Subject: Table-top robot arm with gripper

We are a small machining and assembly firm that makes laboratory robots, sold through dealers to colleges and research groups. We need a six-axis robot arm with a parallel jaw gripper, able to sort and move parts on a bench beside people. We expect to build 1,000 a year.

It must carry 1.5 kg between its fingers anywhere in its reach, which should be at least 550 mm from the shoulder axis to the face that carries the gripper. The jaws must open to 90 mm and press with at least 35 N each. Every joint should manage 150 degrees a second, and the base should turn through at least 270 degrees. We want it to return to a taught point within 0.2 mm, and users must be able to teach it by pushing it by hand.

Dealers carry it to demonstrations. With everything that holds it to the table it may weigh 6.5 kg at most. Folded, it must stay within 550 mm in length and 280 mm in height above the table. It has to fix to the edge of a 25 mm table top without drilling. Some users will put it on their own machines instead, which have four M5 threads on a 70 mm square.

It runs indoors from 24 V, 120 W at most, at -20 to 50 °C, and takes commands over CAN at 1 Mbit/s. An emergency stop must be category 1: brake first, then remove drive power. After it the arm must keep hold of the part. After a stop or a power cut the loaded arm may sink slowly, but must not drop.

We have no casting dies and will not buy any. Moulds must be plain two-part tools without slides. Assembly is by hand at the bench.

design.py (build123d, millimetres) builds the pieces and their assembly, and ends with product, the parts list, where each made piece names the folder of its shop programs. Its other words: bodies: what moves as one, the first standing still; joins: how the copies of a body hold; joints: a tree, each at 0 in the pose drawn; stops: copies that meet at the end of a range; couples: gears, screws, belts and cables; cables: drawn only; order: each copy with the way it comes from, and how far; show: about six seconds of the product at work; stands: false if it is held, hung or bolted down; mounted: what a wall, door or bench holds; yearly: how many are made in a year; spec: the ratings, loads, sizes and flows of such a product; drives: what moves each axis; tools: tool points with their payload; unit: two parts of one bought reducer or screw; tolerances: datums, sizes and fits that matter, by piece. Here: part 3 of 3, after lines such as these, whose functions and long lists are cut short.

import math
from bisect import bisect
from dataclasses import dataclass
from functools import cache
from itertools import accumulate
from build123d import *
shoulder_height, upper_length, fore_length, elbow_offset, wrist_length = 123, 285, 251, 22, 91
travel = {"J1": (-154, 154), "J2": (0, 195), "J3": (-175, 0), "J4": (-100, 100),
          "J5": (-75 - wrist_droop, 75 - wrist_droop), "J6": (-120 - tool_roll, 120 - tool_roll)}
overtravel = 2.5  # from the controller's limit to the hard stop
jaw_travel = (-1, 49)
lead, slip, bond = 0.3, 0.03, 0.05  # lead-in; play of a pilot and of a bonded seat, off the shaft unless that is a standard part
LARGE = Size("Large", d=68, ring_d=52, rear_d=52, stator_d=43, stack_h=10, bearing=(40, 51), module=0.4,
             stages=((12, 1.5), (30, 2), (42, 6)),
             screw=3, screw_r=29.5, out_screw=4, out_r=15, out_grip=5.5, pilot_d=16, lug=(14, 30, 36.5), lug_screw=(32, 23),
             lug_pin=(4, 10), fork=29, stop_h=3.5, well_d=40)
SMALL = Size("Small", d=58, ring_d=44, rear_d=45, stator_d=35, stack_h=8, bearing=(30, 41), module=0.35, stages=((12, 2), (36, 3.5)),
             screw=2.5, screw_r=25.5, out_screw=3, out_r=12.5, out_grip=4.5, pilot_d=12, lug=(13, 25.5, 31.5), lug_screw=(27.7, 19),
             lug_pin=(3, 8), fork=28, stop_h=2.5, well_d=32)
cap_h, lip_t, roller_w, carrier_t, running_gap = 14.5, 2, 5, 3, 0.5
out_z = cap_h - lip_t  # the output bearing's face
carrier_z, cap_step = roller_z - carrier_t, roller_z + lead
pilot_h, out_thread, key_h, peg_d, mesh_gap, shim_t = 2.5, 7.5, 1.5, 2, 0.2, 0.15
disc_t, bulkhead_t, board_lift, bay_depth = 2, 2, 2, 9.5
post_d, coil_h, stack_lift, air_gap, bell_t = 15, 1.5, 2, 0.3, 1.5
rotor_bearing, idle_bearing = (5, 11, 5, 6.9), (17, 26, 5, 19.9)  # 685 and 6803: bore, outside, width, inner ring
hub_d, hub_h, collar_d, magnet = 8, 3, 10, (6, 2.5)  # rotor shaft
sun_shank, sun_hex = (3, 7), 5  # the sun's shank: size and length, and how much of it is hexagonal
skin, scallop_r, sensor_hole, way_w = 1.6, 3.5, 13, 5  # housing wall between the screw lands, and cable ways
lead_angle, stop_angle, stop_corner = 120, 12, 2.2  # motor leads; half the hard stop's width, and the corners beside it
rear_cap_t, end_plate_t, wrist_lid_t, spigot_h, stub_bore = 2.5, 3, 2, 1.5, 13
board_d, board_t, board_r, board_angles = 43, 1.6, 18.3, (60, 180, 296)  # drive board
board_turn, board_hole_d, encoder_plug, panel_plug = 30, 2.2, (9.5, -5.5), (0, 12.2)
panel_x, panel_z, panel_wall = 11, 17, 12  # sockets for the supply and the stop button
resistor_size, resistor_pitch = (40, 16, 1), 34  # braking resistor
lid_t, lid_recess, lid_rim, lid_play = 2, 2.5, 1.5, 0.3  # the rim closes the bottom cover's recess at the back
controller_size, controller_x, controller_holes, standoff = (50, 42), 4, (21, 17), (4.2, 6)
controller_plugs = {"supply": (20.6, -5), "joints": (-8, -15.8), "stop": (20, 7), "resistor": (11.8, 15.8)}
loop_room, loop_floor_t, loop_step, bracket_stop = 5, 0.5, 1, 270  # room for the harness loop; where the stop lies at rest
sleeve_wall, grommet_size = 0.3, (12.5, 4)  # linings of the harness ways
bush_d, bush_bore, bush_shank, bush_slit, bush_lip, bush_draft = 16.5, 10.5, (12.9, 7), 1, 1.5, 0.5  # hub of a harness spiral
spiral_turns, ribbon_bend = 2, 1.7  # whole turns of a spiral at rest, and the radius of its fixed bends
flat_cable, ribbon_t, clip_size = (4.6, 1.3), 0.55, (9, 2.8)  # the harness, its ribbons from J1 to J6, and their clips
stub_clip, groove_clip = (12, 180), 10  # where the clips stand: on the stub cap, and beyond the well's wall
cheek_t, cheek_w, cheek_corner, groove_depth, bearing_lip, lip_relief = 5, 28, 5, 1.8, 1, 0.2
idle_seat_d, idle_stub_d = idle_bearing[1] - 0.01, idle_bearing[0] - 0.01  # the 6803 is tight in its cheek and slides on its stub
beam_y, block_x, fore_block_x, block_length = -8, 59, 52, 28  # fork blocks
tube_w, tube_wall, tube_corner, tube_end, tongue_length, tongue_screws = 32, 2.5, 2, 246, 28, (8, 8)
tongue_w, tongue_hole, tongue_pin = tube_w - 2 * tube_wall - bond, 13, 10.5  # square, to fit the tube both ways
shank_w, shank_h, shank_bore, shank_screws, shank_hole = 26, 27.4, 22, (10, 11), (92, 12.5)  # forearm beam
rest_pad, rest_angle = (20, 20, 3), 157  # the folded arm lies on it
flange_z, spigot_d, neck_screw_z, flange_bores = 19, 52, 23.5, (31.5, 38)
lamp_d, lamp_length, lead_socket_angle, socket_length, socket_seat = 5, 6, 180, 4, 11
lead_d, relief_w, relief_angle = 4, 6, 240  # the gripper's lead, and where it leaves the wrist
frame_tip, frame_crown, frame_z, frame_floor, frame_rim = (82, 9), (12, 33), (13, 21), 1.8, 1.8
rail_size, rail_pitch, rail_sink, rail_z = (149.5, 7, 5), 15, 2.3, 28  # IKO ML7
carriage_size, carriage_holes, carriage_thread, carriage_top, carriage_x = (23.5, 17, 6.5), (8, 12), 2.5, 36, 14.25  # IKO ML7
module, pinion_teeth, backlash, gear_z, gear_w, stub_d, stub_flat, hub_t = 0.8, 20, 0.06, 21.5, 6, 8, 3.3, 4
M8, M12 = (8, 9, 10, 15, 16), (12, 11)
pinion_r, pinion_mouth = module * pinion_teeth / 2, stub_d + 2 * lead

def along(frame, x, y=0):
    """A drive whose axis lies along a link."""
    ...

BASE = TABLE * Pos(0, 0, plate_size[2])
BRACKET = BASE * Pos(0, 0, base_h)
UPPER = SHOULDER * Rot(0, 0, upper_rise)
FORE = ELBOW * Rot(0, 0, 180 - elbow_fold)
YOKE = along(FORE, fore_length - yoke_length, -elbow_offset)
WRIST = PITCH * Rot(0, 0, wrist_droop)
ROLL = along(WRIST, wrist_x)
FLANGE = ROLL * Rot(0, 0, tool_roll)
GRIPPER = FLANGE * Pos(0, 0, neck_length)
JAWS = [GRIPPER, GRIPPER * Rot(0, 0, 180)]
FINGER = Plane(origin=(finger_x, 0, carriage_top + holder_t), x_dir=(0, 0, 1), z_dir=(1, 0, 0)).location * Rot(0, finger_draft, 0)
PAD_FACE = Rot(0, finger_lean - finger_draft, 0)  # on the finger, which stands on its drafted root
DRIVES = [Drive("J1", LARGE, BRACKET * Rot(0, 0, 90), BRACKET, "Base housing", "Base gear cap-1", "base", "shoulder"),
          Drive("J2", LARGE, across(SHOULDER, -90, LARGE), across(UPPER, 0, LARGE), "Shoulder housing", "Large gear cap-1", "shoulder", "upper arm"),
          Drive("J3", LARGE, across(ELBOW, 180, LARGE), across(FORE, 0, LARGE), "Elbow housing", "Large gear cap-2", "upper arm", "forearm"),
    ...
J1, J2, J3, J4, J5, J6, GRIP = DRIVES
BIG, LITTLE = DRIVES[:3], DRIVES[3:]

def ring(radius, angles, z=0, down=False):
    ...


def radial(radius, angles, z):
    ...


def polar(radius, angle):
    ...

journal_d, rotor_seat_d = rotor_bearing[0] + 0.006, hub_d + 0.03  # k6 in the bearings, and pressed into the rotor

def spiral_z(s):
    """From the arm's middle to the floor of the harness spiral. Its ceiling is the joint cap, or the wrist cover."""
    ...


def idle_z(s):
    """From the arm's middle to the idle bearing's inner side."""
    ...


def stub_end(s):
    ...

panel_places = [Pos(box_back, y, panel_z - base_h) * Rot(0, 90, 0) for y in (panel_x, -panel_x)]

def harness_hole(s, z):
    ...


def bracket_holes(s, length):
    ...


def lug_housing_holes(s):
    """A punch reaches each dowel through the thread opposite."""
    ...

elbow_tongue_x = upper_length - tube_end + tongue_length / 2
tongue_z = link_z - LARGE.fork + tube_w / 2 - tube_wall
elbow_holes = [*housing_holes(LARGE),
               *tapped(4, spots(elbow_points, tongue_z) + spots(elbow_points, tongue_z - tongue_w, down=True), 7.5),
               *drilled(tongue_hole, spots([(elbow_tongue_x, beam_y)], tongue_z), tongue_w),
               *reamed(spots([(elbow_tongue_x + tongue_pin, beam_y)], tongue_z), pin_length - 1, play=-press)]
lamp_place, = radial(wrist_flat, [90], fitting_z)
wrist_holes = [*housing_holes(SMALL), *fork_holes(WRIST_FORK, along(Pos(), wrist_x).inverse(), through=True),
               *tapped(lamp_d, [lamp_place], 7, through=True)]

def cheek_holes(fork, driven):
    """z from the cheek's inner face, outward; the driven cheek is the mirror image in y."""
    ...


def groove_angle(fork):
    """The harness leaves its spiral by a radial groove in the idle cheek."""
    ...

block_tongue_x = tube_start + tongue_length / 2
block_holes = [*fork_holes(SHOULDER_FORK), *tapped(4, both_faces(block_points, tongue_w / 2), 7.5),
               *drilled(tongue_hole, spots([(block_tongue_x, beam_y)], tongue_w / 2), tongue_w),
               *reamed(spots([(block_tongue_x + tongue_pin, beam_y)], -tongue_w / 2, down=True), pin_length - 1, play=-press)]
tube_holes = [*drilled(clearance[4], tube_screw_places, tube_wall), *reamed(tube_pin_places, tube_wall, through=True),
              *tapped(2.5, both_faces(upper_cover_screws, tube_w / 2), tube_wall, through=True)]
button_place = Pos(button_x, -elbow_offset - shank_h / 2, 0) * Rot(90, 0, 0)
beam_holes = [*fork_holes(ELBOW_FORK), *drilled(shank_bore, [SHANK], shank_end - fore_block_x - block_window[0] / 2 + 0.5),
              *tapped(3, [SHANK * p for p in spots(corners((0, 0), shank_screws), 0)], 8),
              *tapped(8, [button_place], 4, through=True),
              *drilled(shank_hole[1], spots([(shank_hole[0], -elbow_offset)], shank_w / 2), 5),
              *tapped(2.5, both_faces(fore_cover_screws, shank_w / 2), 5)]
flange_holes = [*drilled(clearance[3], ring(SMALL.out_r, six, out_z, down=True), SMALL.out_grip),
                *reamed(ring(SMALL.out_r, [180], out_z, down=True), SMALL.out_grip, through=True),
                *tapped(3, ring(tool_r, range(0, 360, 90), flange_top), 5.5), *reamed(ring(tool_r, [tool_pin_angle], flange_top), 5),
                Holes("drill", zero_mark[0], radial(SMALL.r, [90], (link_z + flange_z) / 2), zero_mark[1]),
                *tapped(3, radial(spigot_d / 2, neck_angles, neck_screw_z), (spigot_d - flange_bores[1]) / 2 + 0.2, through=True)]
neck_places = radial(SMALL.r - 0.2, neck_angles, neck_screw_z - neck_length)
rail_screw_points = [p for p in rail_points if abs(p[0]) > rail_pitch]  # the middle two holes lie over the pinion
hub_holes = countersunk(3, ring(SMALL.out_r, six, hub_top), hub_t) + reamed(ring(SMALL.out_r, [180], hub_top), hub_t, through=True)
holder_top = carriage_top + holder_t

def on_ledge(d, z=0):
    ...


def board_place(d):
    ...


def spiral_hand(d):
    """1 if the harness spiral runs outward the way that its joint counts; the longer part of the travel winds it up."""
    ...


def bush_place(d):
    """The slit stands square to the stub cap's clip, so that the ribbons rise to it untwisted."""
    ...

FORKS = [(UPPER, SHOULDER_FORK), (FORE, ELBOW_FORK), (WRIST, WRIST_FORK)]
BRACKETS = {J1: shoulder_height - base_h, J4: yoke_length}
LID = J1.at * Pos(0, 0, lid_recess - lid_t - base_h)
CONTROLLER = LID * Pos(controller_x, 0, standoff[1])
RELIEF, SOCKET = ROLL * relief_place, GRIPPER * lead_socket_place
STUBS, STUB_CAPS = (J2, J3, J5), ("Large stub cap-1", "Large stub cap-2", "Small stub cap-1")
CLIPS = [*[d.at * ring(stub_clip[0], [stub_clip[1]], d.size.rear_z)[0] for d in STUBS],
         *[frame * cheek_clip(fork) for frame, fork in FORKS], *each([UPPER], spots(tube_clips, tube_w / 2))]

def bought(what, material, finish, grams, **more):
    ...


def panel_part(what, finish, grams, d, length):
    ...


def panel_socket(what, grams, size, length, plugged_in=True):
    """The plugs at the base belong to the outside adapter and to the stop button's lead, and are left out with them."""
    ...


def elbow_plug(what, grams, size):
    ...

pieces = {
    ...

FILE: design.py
    "Supply socket": panel_socket("keyed panel socket M12, T-coded, 4 poles, 24 V 8 A and CAN, with lead and plug", 10, M12, panel_wall,
                                  plugged_in=False),
    "Stop socket": panel_socket("keyed panel socket M12, A-coded, 4 poles, for the emergency stop button, with lead and plug",
                                10, M12, panel_wall, plugged_in=False),
    "Teach button": panel_part("lit push button, M8 stud, 3.3 V 20 mA, with lead and plug", "black plastic", 6, 8, 4),
    "Lead socket": panel_socket("keyed panel socket M8, 4 poles, 24 V 4 A and CAN, with crimped lead and separate plug",
                                4, M8, socket_length),
    "Lead plug": elbow_plug("keyed elbow plug M8, 4 poles, 24 V 4 A, moulded on the gripper's lead", 5, M8),
    "Lead strain relief": bought("strain relief grommet, moulded on the gripper's lead", "TPU", "black plastic", 0.3),
    "Status lamp": panel_part("LED panel lamp M5, 3.3 V 10 mA, with crimped lead and separate plug", "chrome", 1, lamp_d, lamp_length),
}

# ---------------------------------------------------------------- bodies, joins and order of assembly
bodies = {name: [] for name in ("base", *(d.moves for d in DRIVES), "right jaw", "left jaw", *(f"{d.joint} rotor" for d in DRIVES))}
joins = []


def point(frame, *at):
    return [round(v, 3) for v in (frame * Pos(*at)).position]


def way(frame, *to):
    return [round(v, 6) for v in ((frame * Pos(*to)).position - frame.position).normalized()]


def named(name, count=1, lot=0):
    """That lot of copies, count to a lot."""
    return [f"{name}-{lot * count + k + 1}" for k in range(count)]


def shared(d, name, count=1):
    return named(name, count, DRIVES.index(d))


def sized(d, name, count=1):
    return named(f"{d.size.name} {name}", count, (BIG if d in BIG else LITTLE).index(d))


def put(body, copies, frame=BASE, side=1, far=60, join=None):
    """A step of the order, along the frame's z. It books the copies to their body, and joins them as (to, how)."""
    copies = [copies] if isinstance(copies, str) else copies
    if body:
        bodies[body] += copies
    joins.extend([copy, *join] for copy in copies if join)
    return {"put": copies, "from": way(frame, 0, 0, side), "travel": far}


def put_bearing(name, number, inner, outer, frame, side=1):
    """inner, outer: each ring's body, and its join, unless screws clamp it between two shoulders."""
    rings = [f"{name} inner-{number}", f"{name} outer-{number}"]
    for copy, (body, *join) in zip(rings, (inner, outer)):
        put(body, copy, join=join)
    return put(None, rings, frame, side)


def group(name, *steps):
    return {"group": name, "steps": list(steps)}


def drive_steps(d):
    """Motor and output are built aside and go in from the front, the board from behind. The ring gear is pegged to the motor in
    plain view and serves as its handle; both are bonded in the housing, which takes out the keys' play and carries the heat."""
    rotor_body, housing, at, number = f"{d.joint} rotor", f"{d.housing}-1", d.at, DRIVES.index(d)
    post, carrier, gear, shaft_copy = (sized(d, name)[0] for name in ("stator carrier", "planet carrier", "ring gear", "rotor shaft"))
    joins.extend([copy, housing, "glue"] for copy in (post, gear))
    steps = [
        put(d.on, housing, at),
        group(f"{d.joint} motor", put(d.on, post, at),
              *[put_bearing("Rotor bearing", 2 * number + k, (rotor_body, shaft_copy, "press"), (d.on, post, "glue"), at, -1)
                for k in (1, 2)],
              put(d.on, sized(d, "stator"), at, -1, join=(post, "glue")),
              group(f"{d.joint} bell", put(rotor_body, shaft_copy, at),
                    put(rotor_body, sized(d, "rotor"), at, join=(shaft_copy, "press")),
                    put(rotor_body, shared(d, "Encoder magnet"), at, -1, join=(shaft_copy, "glue"))),
              put(None, f"@{d.joint} bell", at, -1), put(rotor_body, sized(d, "sun"), at, join=(shaft_copy, "glue")),
              put(d.on, gear, at, join=(post, "glue"))),
        put(None, f"@{d.joint} motor", at),
        group(f"{d.joint} output", put(d.moves, carrier, at), put(d.moves, sized(d, "encoder ring"), at, join=(carrier, "glue")),
              put_bearing(f"{d.size.name} output bearing", carrier[-1], [d.moves], [d.on], at),
              put(d.moves, shared(d, "Output dowel"), at, join=(carrier, "press"))),
        put(None, f"@{d.joint} output", at),
        put(d.on, shared(d, "Encoder head"), at * radial(0, [lead_angle], 0)[0], join=(gear, "glue")),
        group(f"{d.joint} cap", put(d.on, d.cap, at), put(d.on, sized(d, "felt seal"), at, -1, join=(d.cap, "glue")),
              put(d.on, sized(d, "shim"), at, -1)),
        put(None, f"@{d.joint} cap", at)]
    if d is not GRIP:
        steps += [put(d.on, sized(d, "cap screw", 6), at)]
    return steps + [put(d.on, shared(d, "Thermal pad"), at, -1, join=(housing, "glue")),
                    put(d.on, shared(d, "Drive board"), at, -1),
                    put(d.on, shared(d, "Board screw", 3), at, -1)]


def stub_steps(d, screws):
    """The stub cap closes the bay once the harness is plugged in and lies in the cap's clip."""
    lot = STUBS.index(d)
    cap = STUB_CAPS[lot]
    return [group(f"{d.joint} stub", put(d.on, cap, d.at), put(d.on, named("Cable clip", 1, lot), d.at, join=(cap, "glue"))),
            put(None, f"@{d.joint} stub", d.at, -1), put(d.on, screws, d.at, -1)]


def fork_steps(d, name, lot, frame, screws, link, block):
    """The driven cheek, the link beyond it, and the idle cheek, whose bearing slides onto its stub. Last the bush is slipped
    over the ribbons and into the stub, and the spiral is wound round it in the open well."""
    idle = f"{name} idle cheek-1"
    return [put(d.moves, f"{name} driven cheek-1", frame, -1), put(d.moves, sized(d, "output screw", 6), frame, -1),
            group(d.moves, *link, *[put(d.moves, named("Cheek dowel", 2, 2 * lot + k), frame, side, join=(block, "press"))
                                    for k, side in enumerate((-1, 1))]),
            put(None, f"@{d.moves}", frame, far=200), put(d.moves, screws[:4], frame, -1),
            group(f"{name} idle side", put(d.moves, idle, frame),
                  put_bearing("Idle bearing", lot + 1, [d.on], (d.moves, idle, "press"), frame, -1),
                  put(d.moves, named("Cable clip", 1, len(STUBS) + lot), frame, join=(idle, "glue"))),
            put(None, f"@{name} idle side", frame), put(d.moves, screws[4:], frame),
            put(d.on, named("Cable bush", 1, lot), frame, join=(STUB_CAPS[lot], "glue"))]


def lug_steps(d, carried, frame, sleeve, bracket, rear_screws):
    """A bracket on one drive, and the next drive in it. The harness loop is laid round the bracket's open hub, in view from the side."""
    return [put(d.on, sleeve, frame, join=(d.cap, "glue")),
            group(d.moves, put(d.moves, bracket, frame),
                  put(d.moves, named("Cable grommet", 1, d is J4), frame, join=(bracket, "glue")),
                  put(d.moves, f"{d.size.name} loop floor-1", frame, -1, join=(bracket, "glue"))),
            put(None, f"@{d.moves}", frame), put(d.moves, sized(d, "output screw", 6), frame),
            group(carried.joint, *drive_steps(carried)), put(None, f"@{carried.joint}", frame),
            put(d.moves, named(f"{d.size.name} lug dowel", 2), carried.at, -1, join=(bracket, "press")),
            put(d.moves, named(f"{d.size.name} lug screw", 2), carried.at), *stub_steps(carried, rear_screws)]


def jaw_steps(k, body):
    holder_copy = f"Finger carrier-{k + 1}"
    return [put(body, holder_copy, GRIPPER), put(body, named("Carriage screw", 4, k), GRIPPER),
            put(body, named("Rack screw", 2, k), GRIPPER),
            group(body, put(body, named("Finger", 1, k), GRIPPER),
                  put(body, named("Finger pad", 1, k), JAWS[k] * FINGER * PAD_FACE, -1, join=(f"Finger-{k + 1}", "glue"))),
            put(None, f"@{body}", GRIPPER, far=80), put(body, named("Finger washer", 3, k), GRIPPER, far=25),
            put(body, named("Finger screw", 3, k), GRIPPER, far=80)]


def cover_steps(body, frame, covers, screws, caps=()):
    steps = []
    for k, side in enumerate((-1, 1)):
        steps += [put(body, covers[k], frame, side), put(body, screws[k::2], frame, side)]
        steps += [put(body, cap, frame, side, join=(covers[k], "glue")) for cap in caps[k::2]]
    return steps


for jaw, copy in zip(("right jaw", "left jaw"), named("Rail carriage", 2)):
    bodies[jaw].append(copy)
bodies["gripper"].append("Rail-1")
rail_screws = named("Rail screw", len(rail_screw_points))
gripper_steps = [
    *drive_steps(GRIP), put("gripper", "Lead socket-1", SOCKET), put("gripper", named("Camera screw", 2), GRIPPER),
    put("pinion", "Pinion hub-1", GRIPPER), put("pinion", named("Hub screw", 6), GRIPPER),
    put("pinion", "Pinion-1", GRIPPER, join=("Pinion hub-1", "glue")),
    put("gripper", "Gripper frame-1", GRIPPER), put("gripper", named("Frame screw", 6), GRIPPER),
    put("right jaw", "Rack-1", GRIPPER), put("left jaw", "Rack-2", GRIPPER),
    put(None, ["Rail-1", *named("Rail carriage", 2)], GRIPPER), put("gripper", rail_screws[:3] + rail_screws[5:], GRIPPER),
    {**put("gripper", rail_screws[3:5], GRIPPER),  # the carriages are run outward for the inner two
     "aside": {copy: [2 * rail_pitch * v for v in way(frame, 1, 0, 0)] for copy, frame in zip(named("Rail carriage", 2), JAWS)}},
    *jaw_steps(0, "right jaw"), *jaw_steps(1, "left jaw")]
wrist_steps = [
    *drive_steps(J6), put("wrist", "Lead strain relief-1", ROLL, -1), put("wrist", "Status lamp-1", ROLL * lamp_place),
    put("wrist", "Wrist lid-1", ROLL, -1), put("wrist", named("Small rear screw", 4, 2), ROLL, -1),
    put("gripper", "Tool flange-1", ROLL), put("gripper", sized(J6, "output screw", 6), ROLL),
    group("gripper", *gripper_steps), put(None, "@gripper", ROLL),
    *[put("gripper", copy, GRIPPER * place) for copy, place in zip(named("Neck screw", 4), neck_places)],
    put("gripper", "Lead plug-1", SOCKET)]
forearm_steps = [
    put("forearm", "Forearm beam-1", FORE), put("forearm", "Teach button-1", FORE * button_place),
                 put("forearm", "Forearm end plate-1", YOKE),
    put("forearm", named("End plate screw", 4), YOKE), group("J4", *drive_steps(J4)), put(None, "@J4", YOKE),
    put("forearm", named("Small rear screw", 4, 0), YOKE, -1, far=20)]
upper_arm_steps = [  # retaining compound fills the play of both tongues
    *drive_steps(J3), *stub_steps(J3, named("Large rear screw", 4, 1)),
    put("upper arm", "Upper arm tube-1", along(UPPER, 0), -1, join=("Elbow housing-1", "glue")),
    put("upper arm", "Fork block-1", along(UPPER, 0), -1, join=("Upper arm tube-1", "glue")),
    *[put("upper arm", copy, UPPER, -1, join=(tongue, "press"))
      for copy, tongue in zip(named("Tube dowel", 2), ("Fork block-1", "Elbow housing-1"))],
    put("upper arm", named("Cable clip", 2, len(STUBS)), UPPER, join=("Upper arm tube-1", "glue")),
    *[put("upper arm", named("Tube screw, thread lock", 4, k), UPPER, side) for k, side in enumerate((-1, 1, -1, 1))]]
cover_screw_copies = named("Cover screw", 18)
# The cables have no steps: each comes tested, with its plugs on, and is laid before the piece that covers it
# Only the lead socket and the status lamp get their plugs once screwed in: their crimped contacts pass the thread, the plugs do not.
order = [
    put("base", "Mounting plate-1"),
    group("base", *drive_steps(J1), put("base", ["Supply socket-1", "Stop socket-1"], J1.at * panel_places[0]),
          # the standoffs are self-clinching
          group("controller", put("base", "Bottom cover-1"),
                put("base", named("Standoff", 4), side=-1, join=("Bottom cover-1", "press")),
                put("base", "Braking resistor-1"), put("base", named("Resistor screw", 2)),
                put("base", "Controller board-1"), put("base", named("Controller screw", 4))),
          put(None, "@controller", side=-1), put("base", named("Bottom screw", 4), side=-1)),
    put(None, "@base"), put("base", named("Foot screw", 4), far=90),
    *lug_steps(J1, J2, BRACKET, "Base sleeve-1", "Shoulder bracket-1", named("Large rear screw", 4, 0)),
    put("shoulder", "Rest pad-1", J2.at * radial(0, [rest_angle], 0)[0], join=("Shoulder housing-1", "glue")),
    *fork_steps(J2, "Shoulder", 0, UPPER, named("Cheek screw", 8, 0), upper_arm_steps, "Fork block-1"),
    *cover_steps("upper arm", UPPER, ["Upper arm cover left-1", "Upper arm cover right-1"], cover_screw_copies[:6],
                 named("Joint cap", 2, 0)),
    *fork_steps(J3, "Elbow", 1, FORE, named("Cheek screw", 8, 1), forearm_steps, "Forearm beam-1"),
    *lug_steps(J4, J5, YOKE, "Forearm sleeve-1", "Wrist yoke-1", named("Small rear screw", 4, 1)),
    *fork_steps(J5, "Wrist", 2, WRIST, named("Wrist cheek screw", 8), wrist_steps, "Wrist housing-1"),
    *cover_steps("forearm", FORE, ["Forearm cover left-1", "Forearm cover right-1"], cover_screw_copies[6:12],
                 named("Joint cap", 2, 1)),
    *cover_steps("wrist", WRIST, named("Wrist cover", 2), cover_screw_copies[12:]),
    # each spindle turns in its clamp's thread, and is booked to the base as it stands when tight
    *[put("base", [f"Table clamp-{k}", f"Clamp spindle-{k}"], Rot(-90, 0, 0), far=80) for k in (1, 2)]]

# ---------------------------------------------------------------- harness but for the gripper's lead
bus_b, plug_r = 240, 19  # the drive board has one bus socket on the housing's x and one at this angle; their mouths face outward


def run(body, frame, *points):
    return [(body, frame * Pos(*p)) for p in points]


def cable(d, finish, *legs):
    """A cable through these points; it passes each in the direction from the one before to the one after."""
    spots_ = [(body, place.position) for leg in legs for body, place in leg]
    steps = [(b[1] - a[1]).normalized() for a, b in zip(spots_, spots_[1:])]
    return {"d": d, "finish": finish, "through": [[body, [round(v, 2) for v in at],
                                                   [round(v, 3) for v in (before + after).normalized()]]
                                                  for (body, at), before, after in zip(spots_, steps[:1] + steps,
                                                                                       steps + steps[-1:])]}


def bus(*legs):
    """Flat cable, 1.3 by 4.6: two cores of 0.5 mm2 and the CAN pair. It lies only where nothing moves."""
    # it is drawn round, by its thickness
    return cable(flat_cable[1], "#b3261e rubber", *legs)


def ribbon(*legs):
    """The harness through J1 to J5, as in a clock spring: nine loose polyimide ribbons of 0.06 by 4.6, each with one layer of rolled
    copper of 0.018 in its middle, four for each pole and one for CAN. They run in one piece from plug to plug, and are cut to shape
    where they turn in their own plane. In J1 and J4 they roll in a loop, in J2, J3 and J5 they wind and unwind in a spiral."""
    # it is drawn round, by its thickness
    return cable(ribbon_t, "#c8801e plastic", *legs)


def on_board(d, x, y, lift=1):
    return x, y, d.size.board_z - board_t - lift


def plugged(d, socket):
    return run(d.on, board_place(d), (*socket, board_t + 1.5))


def on_controller(socket):
    return run("base", CONTROLLER, (*controller_plugs[socket], board_t + 1.5))


def past_drive(d):
    """From the board along the housing's wall and through the gear cap. Under the bracket the ribbons stand on edge:
    bonded to the cap's rim where they rise, they run along it, turn back in a loop, and follow the hub to the grommet."""
    # the loop rolls at about 0.4 of the joint's speed, but its points are booked to the bracket
    s, z = d.size, d.size.loop_z + loop_room / 2
    wall, outer, inner = s.r - skin - way_w / 2 - 0.4, s.rim_r - 0.35, s.pad_d / 2 + loop_step + 0.35
    turn = 105 + (travel[d.joint][1] + overtravel) * outer / (outer + inner)  # 15 degrees stay on the hub at the end of travel
    middle, bend = (outer + inner) / 2, (outer - inner) / 2
    return (run(d.on, d.at, on_board(d, plug_r, 0), on_board(d, 22, 0, 1.2), (wall, 0, s.board_z + 1), (wall, 0, s.seat_z),
                (wall + 1.4, 0, cap_h - 4), (wall + 1.7, 0, cap_h), (*polar(outer - 0.4, -2), s.loop_z), (*polar(outer, -10), z),
                *[(*polar(outer, -turn * k / 10), z) for k in range(1, 11)])
            + run(d.moves, d.at, *[(*polar(middle + bend * math.cos(a), -turn - math.degrees(bend / middle) * math.sin(a)), z)
                                   for a in (math.pi * k / 8 for k in (1, 2, 4, 6, 7))],
                  *[(*polar(inner, -turn + (turn - 105) * k / 5), z) for k in range(6)])
            + run(d.moves, d.out * harness_hole(s, s.loop_z + loop_room), (0, -0.5, -1), (0, 0, 0), (0, 0, grommet_size[1]),
                  (0, 0, grommet_size[1] + 0.5)))


def in_by_notch(d):
    z = d.size.rear_z + way_w / 2
    return run(d.on, d.at, (d.size.r, 0, z), on_board(d, 23, 0, 1.4), on_board(d, plug_r, 0))


def clipped(body, clip, side=1):
    return run(body, clip, *[(side * x * clip_size[0] / 2, 0, clip_size[1] / 2) for x in (-1.2, -1, 1, 1.2)])


def out_by_stub(d):
    """From the board through the stub cap's clip and up the hollow stub to the bush's slit: so far the ribbons lie still.
    From there they stand on edge in a free spiral, out to the well's wall. They are bonded to it beside the groove's mouth,
    so that nothing rubs where they turn down into the idle cheek's groove and clip."""
    # the whole spiral winds up evenly, but its inner half is booked to the stub and its outer half to the cheek
    s, lot, hand, hub = d.size, STUBS.index(d), spiral_hand(d), bush_place(d) * Pos(0, 0, bearing_lip)
    frame, fork = FORKS[lot]
    mouth = frame * ring(s.well_d / 2, [groove_angle(fork)], spiral_z(s))[0]
    z, corner, inner, outer = loop_room / 2, flat_cable[0] / 2, (bush_d + bush_slit) / 2, (s.well_d - bush_slit) / 2
    lip_r = bush_lip + bush_slit / 2
    first = math.degrees(math.asin(lip_r / (inner - lip_r)))
    lip = [(polar(inner - lip_r, first)[0] + u, hand * (lip_r + v), z)
           for u, v in (polar(lip_r, (90 + first) * k / 3 - 90) for k in range(3))]
    end = (hub.inverse() * mouth * Pos(0, -2 * hand * corner, 0)).position
    sweep, count = 360 * spiral_turns + (hand * math.degrees(math.atan2(end.Y, end.X)) - first) % 360, 44
    spiral = [(*polar(inner + (outer - inner) * k / count, hand * (first + sweep * k / count)), z) for k in range(count + 1)]
    tail = [(outer - s.well_d / 2, hand * (u - corner), z - corner + v) for u, v in (polar(corner, a) for a in (90, 45))]
    tail += [(ribbon_bend - u, 0, z - corner - v) for u, v in (polar(ribbon_bend, a) for a in (0, 45, 90))]
    return (run(d.on, d.at, on_board(d, *polar(plug_r, bus_b)), on_board(d, *polar(23, bus_b - 7), 1.5),
                on_board(d, *polar(20.5, bus_b - 22), 3.4), on_board(d, *polar(20, stub_clip[1] + 12), 3.6))
            + clipped(d.on, CLIPS[lot], -1) + run(d.on, d.at, (*polar(2, stub_clip[1]), s.rear_z), (0, 0, s.rear_z - 4.5))
            + run(d.on, hub, *[(corner - u, 0, z - corner + v) for u, v in (polar(corner, a) for a in (0, 45, 90))],
                  *lip, *spiral[:count // 2])
            + run(d.moves, hub, *spiral[count // 2:]) + run(d.moves, mouth, *tail) + clipped(d.moves, CLIPS[len(STUBS) + lot]))


def motor_leads(d):
    """Three phases and the thermistor's pair are bonded flat to the stator carrier, 0.7 clear of the rotor."""
    s, wall = d.size, d.size.r - skin - way_w / 2 - 0.6
    down = lambda a: [(*polar(wall, a), s.floor_z + 3), (*polar(wall, a), s.board_z + 1), on_board(d, *polar(22, a), 1.4)]
    winding = [cable(size, finish, run(d.on, d.at, *[(*polar(r, a), s.seat_z - size / 2)
                                                     for r in (s.stator_d / 2 - 1.4, s.motor_d / 2 - 0.5, s.motor_d / 2)],
                                       (*polar(wall, a), s.seat_z - 4), *down(a), on_board(d, *polar(plug_r, a))))
               for size, finish, a in [*((1.3, "#d8b020 rubber", lead_angle + turn) for turn in (8, 3, -2)),
                                       (0.8, "white rubber", lead_angle - 11)]]
    a = lead_angle - 7
    return [*winding,
            cable(0.8, "#3060b0 rubber", run(d.on, d.at, (*polar(s.bearing[0] / 2 + 7, a + 2), carrier_z + 1), (*polar(wall + 0.5, a), 0),
                                             *down(a), on_board(d, *polar(16, lead_angle - 30), 3.6)), plugged(d, encoder_plug))]


idle_face = LARGE.fork + cheek_t
# Rails: 24 V, 5 A at most, from the outside adapter of 10 A, by the supply socket to the controller's 6.3 A fuse and
#   reverse-polarity switch. Above 26 V a chopper leads what the motors give back into the braking resistor, up to 82 W.
#   The processor times the chopper. It cuts out one that a high supply keeps on, and if that persists it stops the arm.
#   The supply socket's lead has two cores of AWG 24 for each pole, and the arm's only plug of 1.5 mm pitch: six contacts of 3 A.
#   The drive rail, 24 V, leaves the controller through two switches in series, one for each contact of the stop button, and is
#   chained from board to board, J1 to J6, with CAN (1 Mbit/s, 120 ohms at the controller and at the gripper); the lead takes both
#   to the gripper. With the switches open, a holding supply of 8 V, 0.6 A feeds the same rail. 3.3 V, 0.2 A is made on each board.
# The stop button, a latching 40 mm mushroom with two normally closed contacts, stands in a box of its own beyond the arm's reach.
#   Its 2 m lead plugs into the stop socket, and without it the drive rail stays off. Like the adapter it is left out
# Stop (category 1): the processor reads both contacts and brakes all joints; a second later two timers open the switches, whatever it
#   does. Under 15 V each joint's board locks its bridge off and shorts the windings, which needs no supply and so works in a power
#   cut too. There are no brakes: the arm sinks, at 7 degrees a second with the full load at full reach. The gripper's board has
#   that lock bridged, and keeps its grip on the holding supply.
# Each motor (large: 4.3 A rms rated, 5.6 at the peak; small: 2.5 and 5) hangs by three cores of AWG 20 and a plug of 6.5 A a contact
#   on the bridge of its own board, its thermistor by two cores in the same plug, each output encoder by four on that board's input;
#   the motor's encoder is on the board. The teach button goes to the J4 board, the status lamp to the J6 board. There are no fans.
#   The cores of a signal lead are drawn as one cable
cables = [
    bus(run("base", J1.at * panel_places[0], (0, 0, -panel_wall), (1, 0, -17)), on_controller("supply")),
    cable(1.6, "black rubber", run("base", J1.at * panel_places[1], (0, 0, -panel_wall), (-1, 0, -17)), on_controller("stop")),
    cable(2, "white rubber", run("base", LID, (controller_x + 12, resistor_size[1] / 2, lid_t + 1.2), (controller_x + 12, 19, lid_t + 1.2)),
          run("base", CONTROLLER, (8, 24.5, -1), (9, 23.5, board_t + 1.5)), on_controller("resistor")),
    bus(on_controller("joints"), run("base", CONTROLLER, (-10, -20, board_t + 7)),
        run("base", J1.at, on_board(J1, *polar(23, bus_b), 4), on_board(J1, *polar(plug_r, bus_b)))),
    ribbon(past_drive(J1), in_by_notch(J2)),
    ribbon(out_by_stub(J2), run("upper arm", UPPER, (47, beam_y, idle_face - 1), (73, beam_y, idle_face - 1), (100, beam_y + 2, 26)),
           *[clipped("upper arm", clip) for clip in CLIPS[-2:]], run("upper arm", UPPER, (222, -7, 19), (238, -6, 21.5)), in_by_notch(J3)),
    ribbon(out_by_stub(J3),
           run("forearm", FORE, (37, -20.8, idle_face - 1), (43, -elbow_offset, idle_face - 1), (66, -elbow_offset, idle_face - 1),
               (82, -elbow_offset, 25), (shank_hole[0], -elbow_offset, shank_w / 2 - 1), (110, -elbow_offset, 3)),
           run("forearm", J4.at, (0, 0, SMALL.rear_z - 8), on_board(J4, *polar(8, bus_b + 20), 4), on_board(J4, *polar(20, bus_b + 20), 3),
               on_board(J4, *polar(23, bus_b + 7), 1.5), on_board(J4, *polar(plug_r, bus_b)))),
    ribbon(past_drive(J4), in_by_notch(J5)),
    ribbon(out_by_stub(J5), run("wrist", WRIST, (34.5, 0, SMALL.fork + 1)), in_by_notch(J6)[1:]),
    bus(run("wrist", ROLL, on_board(J6, *polar(plug_r, bus_b))), run("wrist", RELIEF, (0, 0, -6), (0, 0, -3))),
    cable(lead_d, "black rubber", run("wrist", RELIEF, (0, 0, -3), (0, 0, 5), (0, 0, 7)),
          run("wrist", ROLL, (-30, -37, -27), (-46, -25, -14)),
          run("gripper", FLANGE, (-62, 2, 8), (-84, 2, 42), (-80, -24, 52), (-60, -40, 40)),
          run("gripper", SOCKET, (0, M8[4] + 6, M8[3] + 1), (0, M8[4], M8[3]))),
    bus(run("gripper", SOCKET, (2, 0, -socket_length)),
        run("gripper", GRIPPER, on_board(GRIP, *polar(21, 195), 3), on_board(GRIP, *polar(23.5, 228), 2),
            on_board(GRIP, *polar(plug_r, bus_b)))),
    cable(1, "black rubber", run("forearm", FORE * button_place, (0, 0, -4), (2, 0, -9)),
          run("forearm", J4.at, (2, -2, SMALL.rear_z - 2)), plugged(J4, panel_plug)),
    cable(1, "black rubber", run("wrist", ROLL * lamp_place, (1, 0, -lamp_length)),
          run("wrist", ROLL, on_board(J6, -2, 14, 3.5), on_board(J6, 0, 0, 4.5)), plugged(J6, panel_plug)),
    *[c for d in DRIVES for c in motor_leads(d)]]

# ---------------------------------------------------------------- the product
per_degree = math.radians(pinion_r)
grip_range = [round(v / per_degree, 1) for v in jaw_travel]
# N m rated and peak, degrees a second, behind reducers that pass 85%. The motor's heat sets the rated torque, the bridge the peak.
# The current of J1, J3 and J6 is limited to what they need, the gripper's to 40 N at each finger.
# The controller caps speed and torque below these, and stops the arm on contact.
ratings = {"J1": (14, 27, 180), "J2": (27, 35, 195), "J3": (18, 27, 180), "J4": (5, 10, 225), "J5": (5, 10, 225), "J6": (3, 7, 225),
           "grip": (0.7, 0.7, 570)}
axes = {d: way(d.at, 0, 0, -1 if d in (J2, J3, J5) else 1) for d in DRIVES}
# the folded arm lies in its own way
unfolded = {J2: {"after": {"J3": -170, "J5": -75}}, J5: {"after": {"J3": -60}}, J6: {"after": {"J3": -20}}}
dowelled = {"Fork block": block_holes, "Forearm beam": beam_holes, "Wrist housing": wrist_holes, "Pinion hub": hub_holes,
            "Shoulder bracket": bracket_holes(LARGE, BRACKETS[J1]), "Wrist yoke": bracket_holes(SMALL, BRACKETS[J4]),
            "Shoulder housing": lug_housing_holes(LARGE), "Pitch housing": lug_housing_holes(SMALL), "Tool flange": flange_holes,
            "Elbow housing": elbow_holes, "Upper arm tube": tube_holes,
            **{f"{name} {side} cheek": cheek_holes(fork, side == "driven")
               for name, (_, fork) in zip(("Shoulder", "Elbow", "Wrist"), FORKS) for side in ("driven", "idle")}}


def fit(d, z, size, position=0.02):
    """A bore or journal on the piece's z axis."""
    return {"at": [0, 0, z], "d": round(d, 3), "size": size, "position": position}


def face_at(x, y, z, place=0.02):
    return {"at": [round(v, 3) for v in (x, y, z)], "place": place}

def close_fits():
    """Every seat, pilot and dowel hole has a band of its own; all else goes by ISO 2768-mK.
    The tube's dowel holes are reamed together with its tongues."""
    fits = {name: [{"at": point(place, 0, 0, -2), "d": row.d, "size": "H7", "position": 0.15 if rows is tube_holes else 0.02}
                   for row in rows if row.kind == "ream" for place in row.places] for name, rows in dowelled.items()}

    def hold(name, *features):
        fits[name] = [*fits.get(name, []), *(f for f in features if f not in fits.get(name, []))]

    for d in DRIVES:
        s = d.size
        hold(d.housing, fit(s.ring_d, -2, "H7"), face_at(*polar(s.ring_d / 2 - 0.5, 30), s.seat_z, 0.03))
        if d is not J1:
            hold(d.housing, fit(spigot_d if d is GRIP else s.rear_d, s.rear_z + 1, "H7", 0.04))
        hold(d.cap[:-2], fit(s.ring_d, 3, "H7"), fit(s.bearing[1], out_z - 2, "H7"),
             face_at(s.bearing[1] / 2 - 1, 0, out_z + shim_t, 0.03))
        hold(f"{s.name} stator carrier", fit(s.ring_d - slip, disc_t / 2, "h7"), fit(post_d - bond, -s.post_h / 2, "h8"),
             fit(rotor_bearing[1] + slip, -s.post_h / 2, "H7"), face_at(s.ring_d / 4, 0, disc_t, 0.03))
        hold(f"{s.name} rotor shaft", fit(journal_d, -s.post_h + 2, "js6"), fit(rotor_seat_d, s.hub_z - hub_h / 2, "js6"),
             fit(sun_shank[0], disc_t - sun_shank[1] + 0.5, "H7"))
        hold(f"{s.name} stub cap", fit(s.rear_d - slip, -spigot_h / 2, "h7", 0.04), fit(idle_stub_d, stub_end(s) - 2, "h6"))
    for s, bracket, housing, length in ((LARGE, "Shoulder bracket", "Shoulder housing", BRACKETS[J1]),
                                        (SMALL, "Wrist yoke", "Pitch housing", BRACKETS[J4])):
        hold(bracket, fit(s.pilot_d, out_z + 1, "H7"),
             *[face_at(side * (s.lug[0] + bond / 2), s.lug_screw[1] - 4, length - s.lug[2] + 1, 0.015) for side in (-1, 1)])
        hold(housing, face_at(s.lug[2] - 1, 0, -2 * s.lug[0]))
    for name, (_, fork) in zip(("Shoulder", "Elbow", "Wrist"), FORKS):
        hold(f"{name} driven cheek", fit(fork.size.pilot_d, 0, "H7"))
        hold(f"{name} idle cheek", fit(idle_seat_d, idle_z(fork.size) - fork.size.fork + 3, [-0.018, 0.003]))  # 26 N7
    hold("Forearm end plate", fit(SMALL.rear_d - slip, -spigot_h / 2, "h7"), fit(shank_bore - slip, end_plate_t + 1, "h8", 0.04))
    hold("Tool flange", fit(SMALL.pilot_d, out_z + 1, "H7"), fit(spigot_d - slip, flange_z + 1, "h7"))
    hold("Pinion hub", fit(SMALL.pilot_d, out_z + 1, "H7"), fit(stub_d - bond, gear_z + 2, "h8", 0.04))
    hold("Gripper frame", fit(SMALL.d + slip, frame_z[0] + 1, "H8"))
    for name, x, z, half in (("Fork block", block_tongue_x - 10, 0, tongue_w / 2),
                             ("Elbow housing", elbow_tongue_x - 10, tongue_z - tongue_w / 2, tongue_w / 2),
                             ("Upper arm tube", block_tongue_x, 0, tube_w / 2 - tube_wall)):
        hold(name, *[face_at(x, beam_y + half * u, z + half * v) for u, v in ((1, 0), (-1, 0), (0, 1), (0, -1))])
    return {**{name: {"general": "ISO 2768-mK", "features": features} for name, features in fits.items()},
            "together": [["Upper arm tube", "Fork block"], ["Upper arm tube", "Elbow housing"]]}


product = {
    "name": "Six-axis table-clamped robot arm with parallel jaw gripper",
    "yearly": 1000,
    "pieces": pieces,
    "bodies": bodies,
    "joins": joins,
    "joints": [*[{"name": d.joint, "type": "hinge", "on": d.on, "moves": d.moves, "at": point(d.at, 0, 0, out_z - roller_w / 2),
                  "axis": axes[d],
                  "range": travel.get(d.joint, grip_range), **unfolded.get(d, {})} for d in DRIVES],
               *[{"name": f"{d.joint} rotor", "type": "hinge", "on": d.on, "moves": f"{d.joint} rotor",
                  "at": point(on_ledge(d), 0, 0, -d.size.post_h / 2), "axis": axes[d]} for d in DRIVES],
               *[{"name": jaw, "type": "slide", "on": "gripper", "moves": jaw,
                  "at": point(frame, carriage_x, 0, rail_z + rail_size[2]), "axis": way(frame, 1, 0, 0),
                  "range": jaw_travel} for jaw, frame in zip(("right jaw", "left jaw"), JAWS)]],
    "couples": [*[{"follows": f"{d.joint} rotor", "drive": d.joint, "ratio": d.size.ratio,
                   "between": sized(d, "sun") + sized(d, "planet carrier"), "unit": True} for d in DRIVES],
                *[{"follows": jaw, "drive": "grip", "ratio": per_degree, "between": [f"Rack-{k + 1}", "Pinion-1"]}
                  for k, jaw in enumerate(("right jaw", "left jaw"))]],
    # the hard stops of J1 to J6 lie past their ranges, by the overtravel; closing, the jaws end where their pads meet
    "stops": [{"joint": jaw, "at": jaw_travel[1], "between": [f"Rail carriage-{k + 1}", "Gripper frame-1"]}
              for k, jaw in enumerate(("right jaw", "left jaw"))],
    "drives": [{"joint": d.joint, "by": sized(d, "stator") + sized(d, "rotor"),
                **dict(zip(("rated", "peak", "speed"), ratings[d.joint])), "brake": False} for d in DRIVES],
    "tools": [{"on": "Gripper frame-1", "at": point(GRIPPER, 0, 0, holder_top + 29), "payload_kg": 1.5}],
    "tolerances": close_fits(),
    "cables": cables,
    "order": order,
    "show": [{"move": {"J2": 65, "J3": -55, "J5": 10, "grip": 300}, "seconds": 1.4},
             {"move": {"J1": -35, "J2": 118, "J3": -62, "J5": 5, "J6": 35}, "seconds": 1.2},
             {"move": {"grip": 120}, "seconds": 0.5},
             {"move": {"J1": 10, "J2": 85, "J3": -85, "J4": 60, "J5": -15, "J6": -60}, "seconds": 1.2},
             {"move": {"J1": 55, "J2": 118, "J3": -62, "J4": 0, "J5": 5, "J6": -30}, "seconds": 1.2},
             {"move": {"grip": 330}, "seconds": 0.5},
             {"move": {"J1": 0, "J2": 0, "J3": 0, "J5": 0, "J6": 0, "grip": 0}, "seconds": 1.6}],
    "stands": False,
    # the table, which is left out, is squeezed between these
    "mounted": ["Mounting plate-1", *named("Clamp spindle", 2)],
    "spec": {"grams": 5870, "volts": 24, "watts": 120, "celsius": [-20, 50], "mates": [["Base housing-1", "holes 70"]]},
}
